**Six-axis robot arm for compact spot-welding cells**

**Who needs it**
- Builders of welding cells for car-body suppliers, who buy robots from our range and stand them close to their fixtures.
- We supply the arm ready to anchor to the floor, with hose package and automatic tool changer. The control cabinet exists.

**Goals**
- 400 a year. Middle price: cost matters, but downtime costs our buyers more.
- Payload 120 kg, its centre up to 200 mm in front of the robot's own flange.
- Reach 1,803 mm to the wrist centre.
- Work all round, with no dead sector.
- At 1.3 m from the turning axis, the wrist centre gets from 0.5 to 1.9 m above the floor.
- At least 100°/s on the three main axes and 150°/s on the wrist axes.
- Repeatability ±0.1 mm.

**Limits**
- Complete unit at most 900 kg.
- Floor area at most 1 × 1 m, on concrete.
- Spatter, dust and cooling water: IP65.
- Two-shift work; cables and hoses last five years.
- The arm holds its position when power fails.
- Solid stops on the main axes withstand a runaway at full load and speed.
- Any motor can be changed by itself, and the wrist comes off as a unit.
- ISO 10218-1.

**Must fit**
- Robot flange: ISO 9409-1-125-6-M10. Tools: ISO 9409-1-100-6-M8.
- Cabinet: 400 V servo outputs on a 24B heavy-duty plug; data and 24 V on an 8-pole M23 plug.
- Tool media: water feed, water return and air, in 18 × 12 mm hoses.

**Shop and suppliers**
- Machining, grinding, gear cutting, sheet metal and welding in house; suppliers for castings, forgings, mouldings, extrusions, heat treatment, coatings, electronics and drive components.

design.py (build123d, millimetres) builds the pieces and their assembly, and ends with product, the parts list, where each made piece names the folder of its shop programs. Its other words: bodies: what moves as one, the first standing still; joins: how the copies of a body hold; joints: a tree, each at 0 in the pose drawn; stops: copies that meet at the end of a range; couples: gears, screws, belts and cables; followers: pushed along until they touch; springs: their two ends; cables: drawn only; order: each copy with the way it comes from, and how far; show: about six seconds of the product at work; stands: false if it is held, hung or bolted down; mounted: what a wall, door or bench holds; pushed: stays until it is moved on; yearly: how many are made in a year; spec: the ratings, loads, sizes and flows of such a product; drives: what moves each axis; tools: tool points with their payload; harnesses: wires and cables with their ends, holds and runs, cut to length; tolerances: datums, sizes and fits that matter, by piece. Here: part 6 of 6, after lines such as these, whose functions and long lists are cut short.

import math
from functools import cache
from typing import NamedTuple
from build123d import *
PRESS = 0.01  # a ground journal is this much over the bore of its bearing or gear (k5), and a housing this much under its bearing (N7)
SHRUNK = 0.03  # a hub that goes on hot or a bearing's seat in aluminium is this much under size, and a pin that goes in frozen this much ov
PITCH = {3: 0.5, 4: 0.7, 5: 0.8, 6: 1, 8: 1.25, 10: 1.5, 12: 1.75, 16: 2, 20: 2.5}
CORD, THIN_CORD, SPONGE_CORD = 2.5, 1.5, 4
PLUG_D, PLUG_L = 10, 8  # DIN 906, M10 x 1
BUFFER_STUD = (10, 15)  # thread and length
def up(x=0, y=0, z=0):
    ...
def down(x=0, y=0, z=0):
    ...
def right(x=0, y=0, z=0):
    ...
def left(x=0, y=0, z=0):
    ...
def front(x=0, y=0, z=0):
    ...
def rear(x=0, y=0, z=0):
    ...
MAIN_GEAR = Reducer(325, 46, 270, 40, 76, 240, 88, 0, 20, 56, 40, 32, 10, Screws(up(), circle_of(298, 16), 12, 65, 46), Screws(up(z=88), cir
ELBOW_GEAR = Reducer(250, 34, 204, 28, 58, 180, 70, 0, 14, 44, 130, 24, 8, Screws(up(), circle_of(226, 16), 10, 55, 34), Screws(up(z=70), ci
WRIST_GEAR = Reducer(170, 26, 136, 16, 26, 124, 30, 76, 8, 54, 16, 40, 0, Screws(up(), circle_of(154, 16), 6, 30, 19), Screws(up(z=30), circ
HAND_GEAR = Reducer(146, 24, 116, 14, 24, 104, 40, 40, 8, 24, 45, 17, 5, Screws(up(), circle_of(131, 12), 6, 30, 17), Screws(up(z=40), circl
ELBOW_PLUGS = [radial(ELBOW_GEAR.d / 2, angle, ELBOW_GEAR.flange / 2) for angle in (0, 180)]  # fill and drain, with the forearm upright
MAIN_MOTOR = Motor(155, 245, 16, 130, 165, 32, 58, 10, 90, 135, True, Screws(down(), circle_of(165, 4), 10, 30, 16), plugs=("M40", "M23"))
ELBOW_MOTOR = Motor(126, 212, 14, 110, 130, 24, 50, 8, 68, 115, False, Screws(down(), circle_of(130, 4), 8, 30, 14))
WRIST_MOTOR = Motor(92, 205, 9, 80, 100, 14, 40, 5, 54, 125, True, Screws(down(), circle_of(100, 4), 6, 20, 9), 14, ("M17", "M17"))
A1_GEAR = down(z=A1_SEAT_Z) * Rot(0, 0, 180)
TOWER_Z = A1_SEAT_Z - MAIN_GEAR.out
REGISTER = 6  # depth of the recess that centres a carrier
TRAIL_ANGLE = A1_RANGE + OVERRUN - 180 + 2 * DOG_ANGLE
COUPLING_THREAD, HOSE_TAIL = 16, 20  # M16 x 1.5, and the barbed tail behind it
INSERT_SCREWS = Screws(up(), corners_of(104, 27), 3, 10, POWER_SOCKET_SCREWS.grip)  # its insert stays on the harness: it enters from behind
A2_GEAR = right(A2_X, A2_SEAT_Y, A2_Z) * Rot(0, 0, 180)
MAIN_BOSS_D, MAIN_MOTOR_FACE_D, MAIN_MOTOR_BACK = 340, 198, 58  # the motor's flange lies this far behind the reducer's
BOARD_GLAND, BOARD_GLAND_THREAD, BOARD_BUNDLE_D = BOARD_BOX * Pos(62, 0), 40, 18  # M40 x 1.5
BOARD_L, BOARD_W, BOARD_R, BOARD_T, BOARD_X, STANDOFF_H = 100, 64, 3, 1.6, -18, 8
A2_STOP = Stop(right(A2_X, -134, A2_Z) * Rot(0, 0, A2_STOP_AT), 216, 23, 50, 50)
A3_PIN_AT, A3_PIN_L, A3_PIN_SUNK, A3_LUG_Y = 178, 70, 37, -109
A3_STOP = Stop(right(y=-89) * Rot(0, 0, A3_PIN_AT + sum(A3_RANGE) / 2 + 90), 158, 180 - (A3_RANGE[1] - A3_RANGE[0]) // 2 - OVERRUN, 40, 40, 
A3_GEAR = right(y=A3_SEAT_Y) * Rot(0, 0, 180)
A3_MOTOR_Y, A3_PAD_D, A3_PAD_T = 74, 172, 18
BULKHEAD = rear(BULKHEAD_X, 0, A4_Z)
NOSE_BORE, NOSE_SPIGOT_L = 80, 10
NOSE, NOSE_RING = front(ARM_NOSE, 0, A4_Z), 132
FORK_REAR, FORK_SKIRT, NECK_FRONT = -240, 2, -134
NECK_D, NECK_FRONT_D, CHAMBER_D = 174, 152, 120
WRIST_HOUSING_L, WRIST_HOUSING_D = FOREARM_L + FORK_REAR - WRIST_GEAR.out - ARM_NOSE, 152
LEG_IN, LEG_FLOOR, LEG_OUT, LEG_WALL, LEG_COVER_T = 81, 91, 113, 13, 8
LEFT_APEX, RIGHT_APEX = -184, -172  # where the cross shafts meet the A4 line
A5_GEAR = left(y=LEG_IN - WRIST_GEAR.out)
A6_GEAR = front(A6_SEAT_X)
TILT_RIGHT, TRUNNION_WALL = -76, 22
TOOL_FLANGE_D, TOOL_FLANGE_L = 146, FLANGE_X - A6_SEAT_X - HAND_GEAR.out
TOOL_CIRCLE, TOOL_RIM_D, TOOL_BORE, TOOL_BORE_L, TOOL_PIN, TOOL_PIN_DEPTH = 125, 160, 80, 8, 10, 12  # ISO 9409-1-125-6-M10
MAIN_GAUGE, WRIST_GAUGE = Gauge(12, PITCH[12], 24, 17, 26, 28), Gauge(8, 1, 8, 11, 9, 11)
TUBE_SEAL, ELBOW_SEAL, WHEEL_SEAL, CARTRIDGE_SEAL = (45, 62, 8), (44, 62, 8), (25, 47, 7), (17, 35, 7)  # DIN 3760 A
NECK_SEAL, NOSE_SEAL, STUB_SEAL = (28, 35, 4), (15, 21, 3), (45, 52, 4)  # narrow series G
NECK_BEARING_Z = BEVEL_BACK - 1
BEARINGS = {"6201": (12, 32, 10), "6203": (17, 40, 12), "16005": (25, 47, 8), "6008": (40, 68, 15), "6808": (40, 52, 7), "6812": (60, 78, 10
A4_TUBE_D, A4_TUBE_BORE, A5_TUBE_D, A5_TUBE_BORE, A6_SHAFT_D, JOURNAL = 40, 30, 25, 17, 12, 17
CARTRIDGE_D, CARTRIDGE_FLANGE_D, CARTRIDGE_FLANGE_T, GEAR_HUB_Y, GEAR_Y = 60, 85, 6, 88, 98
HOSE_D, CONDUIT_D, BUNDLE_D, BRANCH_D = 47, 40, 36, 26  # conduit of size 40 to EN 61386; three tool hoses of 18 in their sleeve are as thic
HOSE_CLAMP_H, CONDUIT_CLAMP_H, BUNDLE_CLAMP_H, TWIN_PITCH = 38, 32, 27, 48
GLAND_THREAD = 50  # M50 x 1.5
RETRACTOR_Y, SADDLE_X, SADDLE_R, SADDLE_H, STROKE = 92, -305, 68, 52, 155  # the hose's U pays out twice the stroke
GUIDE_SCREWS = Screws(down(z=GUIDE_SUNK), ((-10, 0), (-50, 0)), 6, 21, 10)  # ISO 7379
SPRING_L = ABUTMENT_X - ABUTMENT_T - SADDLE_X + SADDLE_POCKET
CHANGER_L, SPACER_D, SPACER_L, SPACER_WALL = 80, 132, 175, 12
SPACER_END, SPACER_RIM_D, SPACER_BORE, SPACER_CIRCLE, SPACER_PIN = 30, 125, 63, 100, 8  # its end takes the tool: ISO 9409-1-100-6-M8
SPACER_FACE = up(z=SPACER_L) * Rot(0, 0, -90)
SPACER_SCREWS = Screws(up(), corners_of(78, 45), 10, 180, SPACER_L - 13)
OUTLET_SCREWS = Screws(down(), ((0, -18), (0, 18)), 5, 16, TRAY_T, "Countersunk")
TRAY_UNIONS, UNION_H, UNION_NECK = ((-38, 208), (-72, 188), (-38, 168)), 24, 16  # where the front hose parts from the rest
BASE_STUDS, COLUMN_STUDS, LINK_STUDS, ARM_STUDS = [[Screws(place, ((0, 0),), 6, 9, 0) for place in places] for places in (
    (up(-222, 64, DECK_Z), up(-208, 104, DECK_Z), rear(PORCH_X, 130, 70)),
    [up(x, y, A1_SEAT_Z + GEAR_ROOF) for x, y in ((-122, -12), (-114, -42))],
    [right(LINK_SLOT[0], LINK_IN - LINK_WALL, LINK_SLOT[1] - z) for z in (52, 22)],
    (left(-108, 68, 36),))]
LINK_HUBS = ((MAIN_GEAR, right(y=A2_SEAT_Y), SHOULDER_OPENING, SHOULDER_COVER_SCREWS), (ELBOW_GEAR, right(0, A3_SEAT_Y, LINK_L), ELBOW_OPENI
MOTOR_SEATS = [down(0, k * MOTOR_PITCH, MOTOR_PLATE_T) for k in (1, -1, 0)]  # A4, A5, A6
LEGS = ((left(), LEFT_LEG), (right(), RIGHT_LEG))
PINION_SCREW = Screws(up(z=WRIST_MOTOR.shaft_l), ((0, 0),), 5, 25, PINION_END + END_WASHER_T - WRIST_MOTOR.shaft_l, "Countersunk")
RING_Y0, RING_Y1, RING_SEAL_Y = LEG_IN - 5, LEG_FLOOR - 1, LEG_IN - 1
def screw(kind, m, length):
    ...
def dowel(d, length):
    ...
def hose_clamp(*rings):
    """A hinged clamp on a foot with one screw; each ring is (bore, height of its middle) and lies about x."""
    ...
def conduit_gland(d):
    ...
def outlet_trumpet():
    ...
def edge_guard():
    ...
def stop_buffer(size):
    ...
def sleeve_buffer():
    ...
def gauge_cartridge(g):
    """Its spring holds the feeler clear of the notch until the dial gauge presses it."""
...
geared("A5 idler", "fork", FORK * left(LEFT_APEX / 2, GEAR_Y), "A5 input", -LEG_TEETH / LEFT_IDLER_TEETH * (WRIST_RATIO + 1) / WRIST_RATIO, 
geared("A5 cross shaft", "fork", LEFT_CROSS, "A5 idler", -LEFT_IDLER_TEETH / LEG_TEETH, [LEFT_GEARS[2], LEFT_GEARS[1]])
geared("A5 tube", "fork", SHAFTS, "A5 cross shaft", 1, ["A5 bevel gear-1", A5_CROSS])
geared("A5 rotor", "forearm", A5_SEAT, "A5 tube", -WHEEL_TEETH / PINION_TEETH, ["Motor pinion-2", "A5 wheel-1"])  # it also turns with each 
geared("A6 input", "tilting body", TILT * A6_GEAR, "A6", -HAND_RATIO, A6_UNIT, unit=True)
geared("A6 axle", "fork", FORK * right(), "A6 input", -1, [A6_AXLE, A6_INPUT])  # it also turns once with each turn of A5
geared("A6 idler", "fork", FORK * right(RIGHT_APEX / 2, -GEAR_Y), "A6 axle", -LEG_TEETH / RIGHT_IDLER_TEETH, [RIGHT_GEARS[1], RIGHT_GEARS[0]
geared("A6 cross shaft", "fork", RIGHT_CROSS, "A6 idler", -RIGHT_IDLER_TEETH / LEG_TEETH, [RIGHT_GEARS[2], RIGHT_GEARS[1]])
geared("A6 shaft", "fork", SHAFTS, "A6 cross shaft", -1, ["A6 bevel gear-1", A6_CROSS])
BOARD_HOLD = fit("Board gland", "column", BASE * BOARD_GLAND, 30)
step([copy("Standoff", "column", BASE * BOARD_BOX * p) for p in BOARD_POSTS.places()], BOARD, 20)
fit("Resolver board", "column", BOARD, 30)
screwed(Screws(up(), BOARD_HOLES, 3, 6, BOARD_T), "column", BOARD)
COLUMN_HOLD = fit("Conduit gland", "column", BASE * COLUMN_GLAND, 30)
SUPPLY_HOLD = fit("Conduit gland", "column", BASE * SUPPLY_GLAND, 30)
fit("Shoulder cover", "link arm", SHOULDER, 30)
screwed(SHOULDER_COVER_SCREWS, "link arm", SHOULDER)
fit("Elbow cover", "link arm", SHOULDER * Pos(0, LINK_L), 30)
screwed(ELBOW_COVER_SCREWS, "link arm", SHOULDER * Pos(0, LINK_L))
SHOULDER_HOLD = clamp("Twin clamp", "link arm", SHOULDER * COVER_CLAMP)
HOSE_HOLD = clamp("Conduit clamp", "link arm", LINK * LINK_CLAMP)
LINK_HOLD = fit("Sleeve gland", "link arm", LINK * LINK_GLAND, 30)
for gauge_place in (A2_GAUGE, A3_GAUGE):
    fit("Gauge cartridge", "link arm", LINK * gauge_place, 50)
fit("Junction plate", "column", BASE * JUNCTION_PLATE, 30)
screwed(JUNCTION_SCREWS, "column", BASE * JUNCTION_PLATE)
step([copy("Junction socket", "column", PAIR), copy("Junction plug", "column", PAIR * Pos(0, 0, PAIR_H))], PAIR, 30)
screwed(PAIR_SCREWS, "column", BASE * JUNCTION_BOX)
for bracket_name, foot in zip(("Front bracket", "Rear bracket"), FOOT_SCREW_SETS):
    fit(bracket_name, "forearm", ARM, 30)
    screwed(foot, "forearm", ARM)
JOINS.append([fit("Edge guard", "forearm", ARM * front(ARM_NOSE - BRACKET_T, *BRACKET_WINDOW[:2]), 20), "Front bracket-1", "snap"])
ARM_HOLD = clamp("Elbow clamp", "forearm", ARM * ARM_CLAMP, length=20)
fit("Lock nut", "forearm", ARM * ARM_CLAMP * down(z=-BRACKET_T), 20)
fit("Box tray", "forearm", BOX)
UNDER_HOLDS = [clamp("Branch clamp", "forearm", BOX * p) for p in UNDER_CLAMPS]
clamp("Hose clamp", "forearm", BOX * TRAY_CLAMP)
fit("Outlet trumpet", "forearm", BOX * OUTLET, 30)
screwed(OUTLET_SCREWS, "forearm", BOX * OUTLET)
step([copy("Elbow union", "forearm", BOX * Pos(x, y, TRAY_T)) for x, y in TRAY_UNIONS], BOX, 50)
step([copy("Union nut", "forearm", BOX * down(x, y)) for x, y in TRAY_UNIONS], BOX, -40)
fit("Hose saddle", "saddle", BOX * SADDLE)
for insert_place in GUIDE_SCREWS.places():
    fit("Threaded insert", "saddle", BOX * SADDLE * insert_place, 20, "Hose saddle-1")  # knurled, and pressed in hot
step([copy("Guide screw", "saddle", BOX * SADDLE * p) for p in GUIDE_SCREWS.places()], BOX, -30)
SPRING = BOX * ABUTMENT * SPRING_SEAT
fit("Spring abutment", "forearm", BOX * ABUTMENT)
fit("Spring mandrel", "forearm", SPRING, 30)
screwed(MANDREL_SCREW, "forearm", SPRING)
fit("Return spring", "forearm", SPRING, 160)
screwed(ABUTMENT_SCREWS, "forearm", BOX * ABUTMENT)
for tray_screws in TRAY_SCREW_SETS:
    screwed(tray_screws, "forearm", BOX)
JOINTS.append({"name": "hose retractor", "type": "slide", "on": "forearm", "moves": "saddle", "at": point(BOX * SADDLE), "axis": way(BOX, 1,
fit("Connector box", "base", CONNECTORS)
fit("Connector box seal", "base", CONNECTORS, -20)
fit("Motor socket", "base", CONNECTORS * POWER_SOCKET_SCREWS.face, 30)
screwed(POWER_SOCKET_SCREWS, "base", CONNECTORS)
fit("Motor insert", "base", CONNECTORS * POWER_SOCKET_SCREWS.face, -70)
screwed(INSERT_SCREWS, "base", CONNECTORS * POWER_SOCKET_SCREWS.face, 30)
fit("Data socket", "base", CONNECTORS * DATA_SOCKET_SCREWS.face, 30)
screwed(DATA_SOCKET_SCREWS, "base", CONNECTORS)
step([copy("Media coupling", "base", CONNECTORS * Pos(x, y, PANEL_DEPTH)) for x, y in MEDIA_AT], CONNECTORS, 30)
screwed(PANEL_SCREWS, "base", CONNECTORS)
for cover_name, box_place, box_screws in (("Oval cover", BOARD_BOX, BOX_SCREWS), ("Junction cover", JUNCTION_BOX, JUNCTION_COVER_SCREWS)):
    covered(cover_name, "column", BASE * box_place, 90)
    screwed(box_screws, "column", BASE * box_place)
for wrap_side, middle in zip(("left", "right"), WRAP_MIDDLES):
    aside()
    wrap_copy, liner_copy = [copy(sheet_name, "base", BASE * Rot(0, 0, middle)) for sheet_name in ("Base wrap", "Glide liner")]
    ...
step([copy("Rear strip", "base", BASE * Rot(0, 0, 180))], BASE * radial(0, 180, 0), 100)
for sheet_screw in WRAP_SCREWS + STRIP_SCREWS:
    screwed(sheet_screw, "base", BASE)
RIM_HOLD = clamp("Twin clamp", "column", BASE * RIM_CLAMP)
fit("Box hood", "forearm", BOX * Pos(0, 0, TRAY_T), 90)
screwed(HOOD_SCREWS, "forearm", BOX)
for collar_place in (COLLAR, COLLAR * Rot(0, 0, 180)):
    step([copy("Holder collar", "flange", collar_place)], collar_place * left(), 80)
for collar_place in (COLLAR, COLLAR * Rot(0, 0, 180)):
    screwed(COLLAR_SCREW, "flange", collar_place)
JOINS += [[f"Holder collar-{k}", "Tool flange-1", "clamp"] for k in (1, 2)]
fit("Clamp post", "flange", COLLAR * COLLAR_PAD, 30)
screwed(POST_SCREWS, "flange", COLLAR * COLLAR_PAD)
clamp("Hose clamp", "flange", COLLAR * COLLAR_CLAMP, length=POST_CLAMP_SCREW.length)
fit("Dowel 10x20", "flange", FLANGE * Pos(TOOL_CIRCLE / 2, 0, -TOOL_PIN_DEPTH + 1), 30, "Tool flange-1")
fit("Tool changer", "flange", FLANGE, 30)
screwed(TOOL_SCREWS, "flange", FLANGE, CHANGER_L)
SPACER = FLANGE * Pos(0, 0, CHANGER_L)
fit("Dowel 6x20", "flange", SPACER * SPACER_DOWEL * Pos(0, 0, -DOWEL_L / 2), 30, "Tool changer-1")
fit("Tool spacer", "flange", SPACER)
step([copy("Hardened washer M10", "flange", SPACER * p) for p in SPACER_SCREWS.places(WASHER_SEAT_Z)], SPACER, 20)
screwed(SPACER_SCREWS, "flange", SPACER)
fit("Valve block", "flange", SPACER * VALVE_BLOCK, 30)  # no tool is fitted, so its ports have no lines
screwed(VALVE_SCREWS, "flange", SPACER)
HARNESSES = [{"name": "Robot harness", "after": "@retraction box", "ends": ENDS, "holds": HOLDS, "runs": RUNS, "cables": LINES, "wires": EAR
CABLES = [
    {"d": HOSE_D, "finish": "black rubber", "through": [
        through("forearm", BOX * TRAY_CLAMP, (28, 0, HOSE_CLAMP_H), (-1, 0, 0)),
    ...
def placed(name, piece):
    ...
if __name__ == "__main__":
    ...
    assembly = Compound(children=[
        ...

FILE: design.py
        *placed("Lock nut", lock_nut()),  # Lock nut
        *placed("Earth stud", earth_stud()),  # Earth stud
        *placed("Board gland", board_gland()),  # Board gland
        *placed("Hose clamp", hose_clamp((HOSE_D, HOSE_CLAMP_H))),  # Hose clamp
        *placed("Conduit clamp", hose_clamp((CONDUIT_D, CONDUIT_CLAMP_H))),  # Conduit clamp
        *placed("Bundle clamp", hose_clamp((BUNDLE_D, BUNDLE_CLAMP_H))),  # Bundle clamp
        *placed("Outlet trumpet", outlet_trumpet()),  # Outlet trumpet
        *placed("Edge guard", edge_guard()),  # Edge guard
        *placed("Twin clamp", hose_clamp((CONDUIT_D, CONDUIT_CLAMP_H), (CONDUIT_D, CONDUIT_CLAMP_H + TWIN_PITCH))),  # Twin clamp
        *placed("Branch clamp", hose_clamp((BRANCH_D, BUNDLE_CLAMP_H))),  # Branch clamp
        *placed("Conduit gland", conduit_gland(CONDUIT_D)),  # Conduit gland
        *placed("Sleeve gland", conduit_gland(BRANCH_D + 1)),  # Sleeve gland
        *placed("Elbow clamp", hose_clamp((BRANCH_D, CONDUIT_CLAMP_H), (CONDUIT_D, CONDUIT_CLAMP_H + TWIN_PITCH))),  # Elbow clamp
        *placed("Stop buffer", stop_buffer(A3_STOP.buffer)),  # Stop buffer
        *placed("Large stop buffer", stop_buffer(A2_STOP.buffer)),  # Large stop buffer
        *placed("Sleeve buffer", sleeve_buffer()),  # Sleeve buffer
        *placed("Stop pin", dowel(A3_STOP.pin, A3_PIN_L)),  # Stop pin
        *placed("Locating pin", locating_pin(flattened=False)),  # Locating pin
        *placed("Flattened pin", locating_pin(flattened=True)),  # Flattened pin
        *placed("Gauge cartridge", gauge_cartridge(MAIN_GAUGE)),  # Gauge cartridge
        *placed("Wrist gauge cartridge", gauge_cartridge(WRIST_GAUGE)),  # Wrist gauge cartridge
        *placed("Blanking plug", blanking_plug()),  # Blanking plug
        *placed("Filler pipe", filler_pipe()),  # Filler pipe
        *placed("Drain fitting", drain_fitting()),  # Drain fitting
        *placed("Oil plug", oil_plug()),  # Oil plug
        *placed("Standoff", standoff()),  # Standoff
        *placed("Guide screw", guide_screw()),  # Guide screw
        *placed("Motor socket", power_socket()),  # Motor socket
        *placed("Motor insert", power_insert()),  # Motor insert
        *placed("Data socket", data_socket()),  # Data socket
        *placed("Media coupling", media_coupling()),  # Media coupling
        *placed("Elbow union", elbow_union()),  # Elbow union
        *placed("Union nut", union_nut()),  # Union nut
        *placed("Junction socket", junction_half(socket=True)),  # Junction socket
        *placed("Junction plug", junction_half(socket=False)),  # Junction plug
        *placed("Tool changer", tool_changer()),  # Tool changer
        *placed("Valve block", valve_block()),  # Valve block
        *placed("Button screw M5x10 with nylon patch", screw("Button", 5, 10)),  # Button screw M5x10 with nylon patch
        *placed("Button screw M5x12 with nylon patch", screw("Button", 5, 12)),  # Button screw M5x12 with nylon patch
        *placed("Button screw M6x12 with nylon patch", screw("Button", 6, 12)),  # Button screw M6x12 with nylon patch
        *placed("Button screw M8x14 with nylon patch", screw("Button", 8, 14)),  # Button screw M8x14 with nylon patch
        *placed("Button screw M8x14 with sealing thread lock", screw("Button", 8, 14)),  # Button screw M8x14 with sealing thread lock
        *placed("Button screw M8x16 with nylon patch", screw("Button", 8, 16)),  # Button screw M8x16 with nylon patch
        *placed("Button screw M8x20 with nylon patch", screw("Button", 8, 20)),  # Button screw M8x20 with nylon patch
        *placed("Cap screw M10x30", screw("Cap", 10, 30)),  # Cap screw M10x30
        *placed("Cap screw M10x30 with sealing thread lock", screw("Cap", 10, 30)),  # Cap screw M10x30 with sealing thread lock
        *placed("Cap screw M10x180", screw("Cap", 10, 180)),  # Cap screw M10x180
        *placed("Cap screw M10x25", screw("Cap", 10, 25)),  # Cap screw M10x25
        *placed("Cap screw M10x40", screw("Cap", 10, 40)),  # Cap screw M10x40
        *placed("Cap screw M10x55", screw("Cap", 10, 55)),  # Cap screw M10x55
        *placed("Cap screw M12x40", screw("Cap", 12, 40)),  # Cap screw M12x40
        *placed("Cap screw M12x65", screw("Cap", 12, 65)),  # Cap screw M12x65
        *placed("Cap screw M12x70", screw("Cap", 12, 70)),  # Cap screw M12x70
        *placed("Cap screw M16x40", screw("Cap", 16, 40)),  # Cap screw M16x40
        *placed("Cap screw M20x50", screw("Cap", 20, 50)),  # Cap screw M20x50
        *placed("Cap screw M3x6", screw("Cap", 3, 6)),  # Cap screw M3x6
        *placed("Cap screw M3x10", screw("Cap", 3, 10)),  # Cap screw M3x10
        *placed("Cap screw M4x10", screw("Cap", 4, 10)),  # Cap screw M4x10
        *placed("Cap screw M6x16", screw("Cap", 6, 16)),  # Cap screw M6x16
        *placed("Cap screw M6x20", screw("Cap", 6, 20)),  # Cap screw M6x20
        *placed("Cap screw M6x20 with sealing thread lock", screw("Cap", 6, 20)),  # Cap screw M6x20 with sealing thread lock
        *placed("Cap screw M6x25", screw("Cap", 6, 25)),  # Cap screw M6x25
        *placed("Cap screw M6x30", screw("Cap", 6, 30)),  # Cap screw M6x30
        *placed("Cap screw M8x25", screw("Cap", 8, 25)),  # Cap screw M8x25
        *placed("Cap screw M8x30", screw("Cap", 8, 30)),  # Cap screw M8x30
        *placed("Cap screw M8x30 with sealing thread lock", screw("Cap", 8, 30)),  # Cap screw M8x30 with sealing thread lock
        *placed("Countersunk screw M5x12 with nylon patch", screw("Countersunk", 5, 12)),  # Countersunk screw M5x12 with nylon patch
        *placed("Countersunk screw M5x12 with sealing thread lock", screw("Countersunk", 5, 12)),  # Countersunk screw M5x12 with sealing thread lock
        *placed("Countersunk screw M5x16 with nylon patch", screw("Countersunk", 5, 16)),  # Countersunk screw M5x16 with nylon patch
        *placed("Countersunk screw M5x20 with sealing thread lock", screw("Countersunk", 5, 20)),  # Countersunk screw M5x20 with sealing thread lock
        *placed("Countersunk screw M5x25 with nylon patch", screw("Countersunk", 5, 25)),  # Countersunk screw M5x25 with nylon patch
        *placed("Set screw M4x5 with nylon patch", screw("Set", 4, 5)),  # Set screw M4x5 with nylon patch
    ])

ORANGE, BLACK, GREY, LIGHT, STEEL = "#f58700 paint", "#2b2b2d paint", "#b9bbbd paint", "#d4d6d8 paint", "steel"
IRON, A356, ALU, S235, S355 = "ductile iron", "aluminium A356", "aluminium 6061-T6", "mild steel S235", "structural steel S355"
C45, ALLOY, GEAR_STEEL = "steel C45", "alloy steel 42CrMo4", "case-hardening steel 16MnCr5"
MADE = {
    "Floor ring": (S235, GREY),
    "Pedestal shell": (S235, GREY),
    "Top ring": (S235, GREY),
    "Base": (IRON, ORANGE),
    "Base wrap": (S235, BLACK),
    "Rear strip": (S235, BLACK),
    "Connector box": (A356, BLACK),
    "Rotating column": (IRON, ORANGE),
    "Oval cover": (A356, BLACK),
    "Junction plate": (S235, BLACK),
    "Resolver board": ("FR4", "green plastic"),
    "Link arm": (IRON, ORANGE),
    "Shoulder cover": (S235, ORANGE),
    "Elbow cover": (S235, ORANGE),
    "Forearm housing": (A356, ORANGE),
    "Motor plate": (ALU, ORANGE),
    "Wrist housing": (ALU, ORANGE),
    "Wrist fork": (IRON, ORANGE),
    "Left cover": (ALU, ORANGE),
    "Right cover": (ALU, ORANGE),
    "Neck lid": (ALU, ORANGE),
    "Tilting body": (IRON, ORANGE),
    "Tool flange": (ALLOY, STEEL),
    "Motor pinion": (GEAR_STEEL, STEEL),
    "A4 wheel": (GEAR_STEEL, STEEL),
    "A5 wheel": (GEAR_STEEL, STEEL),
    "Leg gear": (GEAR_STEEL, STEEL),
    "Left idler": (GEAR_STEEL, STEEL),
    "Right idler": (GEAR_STEEL, STEEL),
    "A5 bevel gear": (GEAR_STEEL, STEEL),
    "A6 bevel gear": (GEAR_STEEL, STEEL),
    "Bevel shaft": (GEAR_STEEL, STEEL),
    "A4 tube": (ALLOY, STEEL),
    "A5 tube": (ALLOY, STEEL),
    "A6 shaft": (ALLOY, STEEL),
    "A5 stub shaft": (ALLOY, STEEL),
    "Coupling sleeve": (ALLOY, STEEL),
    "Idler pin": (C45, STEEL),
    "Centring ring": (C45, STEEL),
    "Bearing cartridge": (C45, STEEL),
    "Front bracket": (S355, LIGHT),
    "Rear bracket": (S355, LIGHT),
    "Box tray": (ALU, LIGHT),
    "Box hood": ("ABS", "#2b2b2d plastic"),
    "Hose saddle": ("acetal (POM)", "white plastic"),
    "Spring abutment": (ALU, "aluminium"),
    "Spring mandrel": ("acetal (POM)", "white plastic"),
    "Return spring": ("spring steel", STEEL),
    "Holder collar": (ALU, "aluminium"),
    "Tool spacer": (ALU, "#85878a paint"),
    "Junction cover": (A356, BLACK),
    "Thrust ring": (C45, STEEL),
    "Trailing ring": ("wear steel 450 HB", STEEL),
    "Stop dog": (ALLOY, STEEL),
    "Wrist buffer": ("rubber NBR", "black rubber"),
    "Seal plate": (ALU, "aluminium"),
    "Bearing retainer": (S355, STEEL),
    "Gauge holder": (S235, ORANGE),
    "Notch pin": (ALLOY, STEEL),
    "Crush sleeve": (S235, STEEL),
    "Cartridge shim": ("steel DC01", STEEL),
    "Clamp post": (ALU, "aluminium"),
    "Glide liner": ("PET", "black plastic"),
}


def threads(s):
    return [{"male": False, "d": s.m, "pitch": PITCH[s.m], "from": point(p), "to": point(p, z=-s.thread)} for p in s.places()]


def stud(d, pitch, length):
    return [{"male": True, "d": d, "pitch": pitch, "from": [0, 0, 0], "to": [0, 0, -length]}]


def bought(name, material, finish, grams, **more):
    return {"bought": name, "material": material, "finish": finish, "grams": grams, **more}


def reducer_pieces(name, g, sold_as, case, carrier, shaft, main_bearing, seal):
    oil_port = [] if g.recess else [{"male": False, "d": PLUG_D, "pitch": 1, "from": [0, 0, g.out], "to": [0, 0, g.out - PLUG_L - 3]}]
    case_ports = [{"male": False, "d": PLUG_D, "pitch": 1, "from": point(p), "to": point(p, z=-PLUG_L - 3)} for p in ELBOW_PLUGS if g is ELBOW_GEAR]
    return {f"{name} case": bought(sold_as, "steel", ORANGE, case, threads=case_ports), f"{name} carrier": bought(sold_as, "steel", STEEL, carrier, threads=threads(g.carrier_screws) + oil_port),
            f"{name} input": bought(sold_as, "steel", "blackened steel", shaft), f"{name} bearing": bought(sold_as, "bearing steel", "ground steel", main_bearing),
            f"{name} seal": bought(sold_as, "rubber FKM", "black rubber", seal)}


def motor_pieces(name, sold_as, stator, rotor, brake, resolver, **shaft):
    return {f"{name} stator": bought(sold_as, "aluminium", BLACK, stator), f"{name} rotor": bought(sold_as, "steel", STEEL, rotor, **shaft),
            f"{name} brake": bought(sold_as, "steel", "zinc steel", brake), f"{name} resolver": bought(sold_as, "steel", "copper", resolver)}


STANDARDS = {"Cap": "ISO4762", "Button": "ISO7380", "Countersunk": "ISO10642", "Set": "ISO4026"}
BEARING_GRAMS = {"6201": 37, "6203": 65, "16005": 56, "6008": 190, "6808": 33, "6812": 105}
BEARING_PLAY = {"6201": "C4", "6008": "C4"}  # these two are shrunk into aluminium; the others are C3
SEAL_GRAMS = {NOSE_SEAL: 1.3, CARTRIDGE_SEAL: 9, WHEEL_SEAL: 16, NECK_SEAL: 3, ELBOW_SEAL: 25, TUBE_SEAL: 24, STUB_SEAL: 4.5}
PIECES = {
    **{name: {"folder": name.lower().replace(" ", "_"), "material": material, "finish": finish} for name, (material, finish) in MADE.items()},
    **reducer_pieces("Main reducer", MAIN_GEAR, "cycloidal reducer 325 with main bearings, 219 to 1, 5000 N m", 18300, 33000, 1100, 1800, 200),
    **reducer_pieces("Elbow reducer", ELBOW_GEAR, "cycloidal reducer 250 with main bearings, 201 to 1, 2000 N m", 8100, 14300, 1700, 650, 90),
    **reducer_pieces("Wrist reducer", WRIST_GEAR, "cycloidal reducer 170, hollow, with main bearings and splined input, 89 to 1, 620 N m", 2300, 3100, 370, 150, 20),
    **reducer_pieces("Hand reducer", HAND_GEAR, "cycloidal reducer 146 with main bearings, 115 to 1, 320 N m", 1600, 3000, 170, 125, 15),
    **motor_pieces("Main motor", "AC servo motor 155, 400 V, 5.5 kW, 27 N m at standstill, 4500 rpm at most, with resolver, winding temperature sensor and 24 V brake 45 N m", 15500, 6500, 1300, 200),
    **motor_pieces("Elbow motor", "AC servo motor 126, 400 V, 3.6 kW, 12 N m at standstill, 4500 rpm at most, with resolver, winding temperature sensor and 24 V brake 22 N m", 9500, 3600, 750, 150),
    **motor_pieces("Wrist motor", "AC servo motor 92, 400 V, 2 kW, 6.5 N m at standstill, 4500 rpm at most, with resolver, winding temperature sensor and 24 V brake 9 N m", 4400, 2300, 430, 100, threads=threads(PINION_SCREW)),
    **{f"Bearing {size} {side} ring": bought(f"deep-groove ball bearing {size} {BEARING_PLAY.get(size, 'C3')}, {d} x {od} x {w}", "bearing steel", "ground steel", share * BEARING_GRAMS[size])
       for size, (d, od, w) in BEARINGS.items() for side, share in (("outer", 0.65), ("inner", 0.35))},

    **{name: {"bought": f"{STANDARDS[name.split()[0]]} {name.split()[2]}"} for name in PLACES if " screw M" in name},
    **{name: {"bought": f"ORING {name.split()[1]}x{CORD}"} for name in PLACES if name.startswith("O-ring")},
    "Left cover seal": bought("O-ring 220 x 1.5, FKM", "rubber FKM", "black rubber", 2),
    "Right cover seal": bought("O-ring 200 x 1.5, FKM", "rubber FKM", "black rubber", 2),
    "Motor plate seal": bought("O-ring 234 x 1.5, FKM", "rubber FKM", "black rubber", 2),
    "Connector box seal": bought("sponge rubber cord 4, EPDM foam, joined to a ring", "foam", "black rubber", 5),
    "Oval cover seal": bought("sponge rubber cord 4, EPDM foam, joined to a short ring", "foam", "black rubber", 3),
    "Junction cover seal": bought("sponge rubber cord 4, EPDM foam, joined to a long ring", "foam", "black rubber", 4),
    **{"Shaft seal {}x{}x{}".format(*size): bought("rotary shaft seal {} x {} x {}, FKM".format(*size), "rubber FKM", "black rubber", grams) for size, grams in SEAL_GRAMS.items()},
    "Trunnion seal": bought("rotary shaft seal 60 x 80 x 8, type A, FKM", "rubber FKM", "black rubber", 36),
    "Circlip 17": bought("shaft circlip DIN 471 17 x 1, groove 16.2 x 1.1", "spring steel", "blackened steel", 0.8, flexible=True),
    "Circlip 25": bought("shaft circlip DIN 471 25 x 1.2, groove 23.9 x 1.3", "spring steel", "blackened steel", 1.8, flexible=True),
    "Circlip 40": bought("bore circlip DIN 472 40 x 1.75, groove 42.5 x 1.85", "spring steel", "blackened steel", 5, flexible=True),
    "Shaft end washer": bought("countersunk shaft end washer 22 x 3.5 for M5, steel", "steel", "blackened steel", 9),
    "Sealing cap": bought("gearbox end cap 25 x 5, NBR on a steel shell", "rubber NBR", "black rubber", 4),
    "Shim ring": bought("shim ring 12 x 18 x 1, steel, DIN 988", "steel", STEEL, 1),
    "Bevel shim": bought("shim ring 17 x 24 x 1, steel, DIN 988", "steel", STEEL, 1.8),
    "Tube shim": bought("shim ring 25 x 35 x 0.5, steel, DIN 988", "steel", STEEL, 1.8),
    "Wave spring": bought("wave spring washer 45.4 x 40.4 x 0.4, free height 4, 40 N at 2", "spring steel", "blackened steel", 1.1, flexible=True),
    "Steady bush": bought("sintered bronze bush 15 x 21 x 15", "sintered bronze SINT-A50, oil-soaked", "bronze", 17),
    "Threaded insert": {"bought": "INSERT M6x12"},
    "Lock nut": {"bought": "ISO7040 M8"},
    "Earth stud": bought("earthing stud M6 with toothed collar, lock nut and sealed thread", "brass", "brass", 10, threads=stud(6, 1, BASE_STUDS[0].length)),
    "Board gland": bought("split cable gland M40 x 1.5 with an insert for 7 cables", "PA6", "black plastic", 25, threads=stud(BOARD_GLAND_THREAD, 1.5, 12)),
    "Parallel key": bought("parallel key DIN6885 A 5 x 5 x 16, steel C45", "steel", STEEL, 3),
    "Dowel 6x20": {"bought": "ISO2338 6x20"},
    "Dowel 10x20": {"bought": "ISO2338 10x20"},
    "Dowel 16x40": bought("hardened dowel pin ISO 8734 16 m6 x 40", "steel", "ground steel", 63),
    "Hardened washer M10": {"bought": "ISO7089 M10"},
    "Flange seal": bought("axial face seal 104 x 142 x 16, FKM", "rubber FKM", "black rubber", 120),
    "Hose clamp": bought("hinged clamp for corrugated hose, 47 outside", "aluminium", LIGHT, 130),
    "Outlet trumpet": bought("sliding guide with trumpet mouths for corrugated hose, bore 52", "acetal (POM)", "black plastic", 85, threads=threads(OUTLET_SCREWS)),
    "Edge guard": bought("rubber grommet 80 x 56 for 4 mm sheet, EPDM", "rubber EPDM", "black rubber", 8),
    "Conduit clamp": bought("hinged clamp for conduit or sleeve, 40 outside", "aluminium", LIGHT, 100),
    "Bundle clamp": bought("hinged cable clamp 36", "PA6", "black plastic", 35),
    "Branch clamp": bought("hinged cable clamp 26", "PA6", "black plastic", 28),
    "Sleeve gland": bought("cable gland M50 x 1.5 with insert 26", "PA6", "black plastic", 55, threads=stud(GLAND_THREAD, 1.5, 12)),
    "Elbow clamp": bought("hinged twin clamp for sleeves of 26 and 40 outside", "aluminium", LIGHT, 160),
    "Twin clamp": bought("hinged twin clamp for conduit or sleeve, 40 outside", "aluminium", LIGHT, 170),
    "Conduit gland": bought("conduit gland M50 x 1.5 for 40 outside", "PA6", "black plastic", 45, threads=stud(GLAND_THREAD, 1.5, 12)),
    "Stop buffer": bought("stop buffer 40 x 40, polyurethane rubber on a steel plate with stud M10", "polyurethane rubber on steel", "black rubber", 90, threads=stud(10, PITCH[10], BUFFER_STUD[1])),
    "Large stop buffer": bought("stop buffer 50 x 50, polyurethane rubber on a steel plate with stud M10", "polyurethane rubber on steel", "black rubber", 160, threads=stud(10, PITCH[10], BUFFER_STUD[1])),
    "Sleeve buffer": bought("push-in buffer 40 x 12 for tube 40 x 3, polyurethane rubber", "polyurethane rubber", "black rubber", 27),
    "Stop pin": bought("hardened dowel pin 30 m6 x 70", "steel", "ground steel", 388),
    "Locating pin": bought("locating pin DIN 6321 B 16 x 22, hardened", "steel", "ground steel", 45),
    "Flattened pin": bought("flattened locating pin DIN 6321 C 16 x 22, hardened", "steel", "ground steel", 40),
    "Gauge cartridge": bought("mastering gauge cartridge M12 with sprung feeler, cap and thread lock", "steel", "blackened steel", 45, threads=stud(*MAIN_GAUGE[:3])),
    "Wrist gauge cartridge": bought("mastering gauge cartridge M8 x 1 with sprung feeler, cap and thread lock", "steel", "blackened steel", 10, threads=stud(*WRIST_GAUGE[:3])),
    "Blanking plug": bought("threaded blanking plug M16", "PA6", "#f58700 plastic", 2.5, threads=stud(16, PITCH[16], 12)),
    "Filler pipe": bought("oil filler extension M10 x 1, 190 long, with cap and thread sealant", "steel", "blackened steel", 115, threads=stud(PLUG_D, 1, PLUG_L)),
    "Drain fitting": bought("push-in fitting M10 x 1 taper for hose 10, with thread sealant", "brass", "chrome", 22, threads=stud(PLUG_D, 1, PLUG_L)),
    "Oil plug": bought("taper screw plug DIN906 M10x1, steel, magnetic, with thread sealant", "steel", "blackened steel", 4, threads=stud(PLUG_D, 1, PLUG_L)),
    "Standoff": bought("hexagon standoff M3 x 8, male and female", "brass", "brass", 2, threads=stud(3, 0.5, 6) + [{"male": False, "d": 3, "pitch": 0.5, "from": [0, 0, STANDOFF_H], "to": [0, 0, 2]}]),
    "Guide screw": bought("shoulder screw 8 x 10, M6, ISO 7379, 12.9, with thread lock", "steel", "blackened steel", 11, threads=stud(6, 1, GUIDE_SCREWS.length - GUIDE_SCREWS.grip)),
    "Motor socket": bought("heavy-duty connector, bulkhead housing size 24B with gasket, for an insert that is fitted from behind", "aluminium", "aluminium", 190),
    "Motor insert": bought("heavy-duty connector insert size 24B, 6 modules of 7 poles, leading earth contact and potted back, 690 V 40 A", "zinc", "grey plastic", 230, threads=threads(INSERT_SCREWS)),
    "Data socket": bought("M23 flange socket, 8 poles, potted back, 60 V 7 A", "brass", "chrome", 70),
    "Media coupling": bought("bulkhead quick coupling M16 x 1.5 for air or water, with tail and clip for hose 18 x 12", "brass", "chrome", 80, threads=stud(COUPLING_THREAD, 1.5, 10)),
    "Elbow union": bought("elbow bulkhead union M16 x 1.5, with tails and clips for hose 18 x 12", "brass", "chrome", 95, threads=stud(COUPLING_THREAD, 1.5, UNION_NECK)),
    "Union nut": bought("bulkhead lock nut M16 x 1.5", "brass", "chrome", 11, threads=[{"male": False, "d": COUPLING_THREAD, "pitch": 1.5, "from": [0, 0, 0], "to": [0, 0, 6]}]),
    **{f"Junction {half}": bought("rectangular plug and socket with locking lever, 28 poles, 500 V 16 A, IP65", "aluminium", "aluminium", 150) for half in ("socket", "plug")},
    "Tool changer": bought("tool changer ISO 9409-1-125 with media modules, 150 kg", "aluminium", "#9a9c9f paint", 5200, threads=threads(SPACER_SCREWS.at(up(z=CHANGER_L)))),
    "Valve block": bought("air manifold block, 2 ports", "aluminium", "#55575a paint", 380),
}


def register(place, d, size="H7", **more):
    """A bore that centres a reducer, a motor, a bearing or a tool, by the place of its mouth."""
    return {"at": point(place, z=-1.5), "d": d, "size": size, "ra": 1.6, **more}


def pilot_fit(d):
    """Bored to 100 mm. Wider registers are milled with a spring pass, to about J7."""
    return "H6" if d <= 100 else [-0.015, 0.025 if d < 150 else 0.04]


def pilot_register(place, d, **more):
    return register(place, d, pilot_fit(d), **more)


def registers(place, d, *others, size=None):
    """The datums are the first register and the face at its mouth."""
    return {"general": "ISO 2768-mK", "datums": [point(place, d / 2 + 2), point(place, d / 2, 0, -1.5)], "features": [register(place, d, size or pilot_fit(d)), *others]}


# Zones of position: bores that are cut in one set-up, the same in the column, the centres of gears, and one axis to the next, which the controller's calibration takes up.
# The two A2 registers are cut in one set-up, and stray together.
IN_LINE, COLUMN_IN_LINE, ON_CENTRE, AXIS_TO_AXIS = 0.05, 0.08, 0.06, 0.2
TOLERANCES = {
    "Base": registers(up(z=TOWER_Z + REGISTER), MAIN_GEAR.carrier),
    "Rotating column": registers(A1_GEAR, MAIN_GEAR.pilot, pilot_register(A2_GEAR, MAIN_GEAR.pilot, position=AXIS_TO_AXIS),
                                 *[pilot_register(place * down(z=-MAIN_MOTOR_BACK), MAIN_MOTOR.pilot, position=zone) for place, zone in ((A1_GEAR, COLUMN_IN_LINE), (A2_GEAR, AXIS_TO_AXIS))]),
    "Link arm": registers(LINK_HUBS[0][1] * down(z=MAIN_GEAR.out - REGISTER), MAIN_GEAR.carrier, pilot_register(LINK_HUBS[1][1] * down(z=ELBOW_GEAR.out - REGISTER), ELBOW_GEAR.carrier)),
    "Forearm housing": registers(A3_GEAR, ELBOW_GEAR.pilot, pilot_register(left(y=A3_MOTOR_Y), ELBOW_MOTOR.pilot, position=IN_LINE), register(NOSE, NOSE_BORE, position=ON_CENTRE),
                                 register(BULKHEAD, BEARINGS["6008"][1] - SHRUNK, "JS6", position=ON_CENTRE)),
    "Motor plate": registers(MOTOR_SEATS[2] * down(), WRIST_MOTOR.pilot, *[pilot_register(place * down(), WRIST_MOTOR.pilot, position=IN_LINE) for place in MOTOR_SEATS[:2]]),
    "Wrist housing": registers(up(z=WRIST_HOUSING_L), WRIST_GEAR.pilot, size="H6"),
    "Wrist fork": registers(left(y=LEG_FLOOR), WRIST_GEAR.recess, pilot_register(right(y=-LEG_FLOOR), CARTRIDGE_D, position=IN_LINE),
                            *[register(side * Pos(x, 0, LEG_FLOOR), d, position=ON_CENTRE) for side, leg in LEGS for (x, _), d in zip(leg, (CARTRIDGE_D, JOURNAL))],
                            register(rear(FORK_REAR - FORK_SKIRT), WRIST_GEAR.carrier, position=ON_CENTRE), pilot_register(front(NECK_FRONT), CHAMBER_D, position=ON_CENTRE),
                            register(front(LEFT_APEX - NECK_BEARING_Z), BEARINGS["16005"][1] - PRESS, "JS6", position=ON_CENTRE)),
    "Tilting body": registers(A5_GEAR, WRIST_GEAR.pilot, register(left(y=TILT_RIGHT + TRUNNION_WALL), BEARINGS["6812"][1] - PRESS, "JS6", position=IN_LINE),
                              pilot_register(A6_GEAR, HAND_GEAR.pilot, position=IN_LINE), pilot_register(front(LEG_FLOOR), CARTRIDGE_D, position=IN_LINE)),
    "Centring ring": {"general": "ISO 2768-mK", "features": [{"at": [0, 0, (RING_Y0 + RING_Y1) / 2], "d": WRIST_GEAR.recess + SHRUNK, "size": [0, 0.02]}]},
    "Tool flange": registers(up(z=TOOL_FLANGE_L), TOOL_BORE, size="H7"),
    "Tool spacer": registers(SPACER_FACE, SPACER_BORE, size="H7"),
    "together": [["Forearm housing", "Motor plate"]],
}
# Load diagram. The rated 120 kg have their centre up to 255 mm from the robot's flange, which is 600 N m on A4 and A5.
# Changer and spacer use that length up: a tool whose centre lies 100, 200 or 300 mm beyond the spacer may weigh 102, 87 or 76 kg.
PAYLOAD_KG, ROBOT_KG, PEDESTAL_KG, PACKAGE_KG = 120, 684, 97, 22  # pedestal and hose package with tool changer: estimates

product = {
    "name": "Six-axis industrial robot arm, 120 kg, 1803 mm reach, on a pedestal",
    "yearly": 400,
    "pieces": PIECES,
    "bodies": BODIES,
    "joins": JOINS,
    "joints": JOINTS,
    "couples": COUPLES,
    "stops": [{"joint": "hose retractor", "at": 0, "between": ["Guide screw-2", "Box tray-1"]}, {"joint": "hose retractor", "at": STROKE, "between": ["Guide screw-1", "Box tray-1"]},
              *[{"joint": "trailing stop", "at": s * TRAIL_ANGLE, "between": ["Trailing ring-1", name]} for s, name in zip((-1, 1), A1_BUFFERS)]],
    "followers": [{"joint": "trailing stop", "between": ["Trailing ring-1", "Stop dog-1"], "pushed": True}],
    "springs": [{"copy": "Return spring-1", "from": ["forearm", point(SPRING)], "to": ["saddle", point(SPRING, z=SPRING_L)]}],
    # Torques are the reducers' ratings; each motor gives a sixth more than its reducer may take, or better.
    "drives": [
        {"joint": "A1", "by": A1_MOTOR, "rated": 5000, "peak": 11000, "speed": 123, "brake": True},
        {"joint": "A2", "by": A2_MOTOR, "rated": 5000, "peak": 11000, "speed": 114, "brake": True},
        {"joint": "A3", "by": A3_DRIVE, "rated": 2000, "peak": 4500, "speed": 120, "brake": True},
        {"joint": "A4", "by": A4_MOTOR, "rated": 620, "peak": 1200, "speed": 179, "brake": True},
        {"joint": "A5", "by": A5_MOTOR, "rated": 620, "peak": 1200, "speed": 172, "brake": True, "with": "A4"},
        {"joint": "A6", "by": A6_MOTOR, "rated": 320, "peak": 650, "speed": 220, "brake": True, "with": "A4"},  # with A5 too
    ],
    "tools": [{"on": "Tool spacer-1", "at": point(SPACER * SPACER_FACE), "payload_kg": PAYLOAD_KG}],
    "harnesses": HARNESSES,
    "cables": CABLES,
    "order": ORDER,
    "show": [
        {"move": {"A1": 95, "A2": 55, "A3": -45, "A5": -10, "A6": 60}, "seconds": 1.4},
        {"move": {"A2": 66, "A3": -42, "A5": -24, "hose retractor": 40}, "seconds": 0.6},
        {"move": {"A1": 70, "A2": 72, "A3": -64, "A4": 60, "A5": -35, "A6": -40, "hose retractor": 110}, "seconds": 1},
        {"move": {"A1": -95, "A2": 50, "A3": -50, "A4": -45, "A5": -20, "A6": 90, "hose retractor": 80}, "seconds": 2.2},
        {"move": {"A1": 0, "A2": 0, "A3": 0, "A4": 0, "A5": 0, "A6": 0, "hose retractor": 0}, "seconds": 1.4},
    ],
    "tolerances": TOLERANCES,
    "stands": False,
    "mounted": ["Floor ring-1"],
    "spec": {"grams": 1000 * (ROBOT_KG + PEDESTAL_KG + PACKAGE_KG), "mates": [["Tool flange-1", "PCD 125"], ["Tool spacer-1", "PCD 100"]],
             "loads": [{"on": "Tool spacer-1", "newtons": round(9.81 * PAYLOAD_KG), "way": [0, 0, -1], "at": point(SPACER * SPACER_FACE)}]},
}
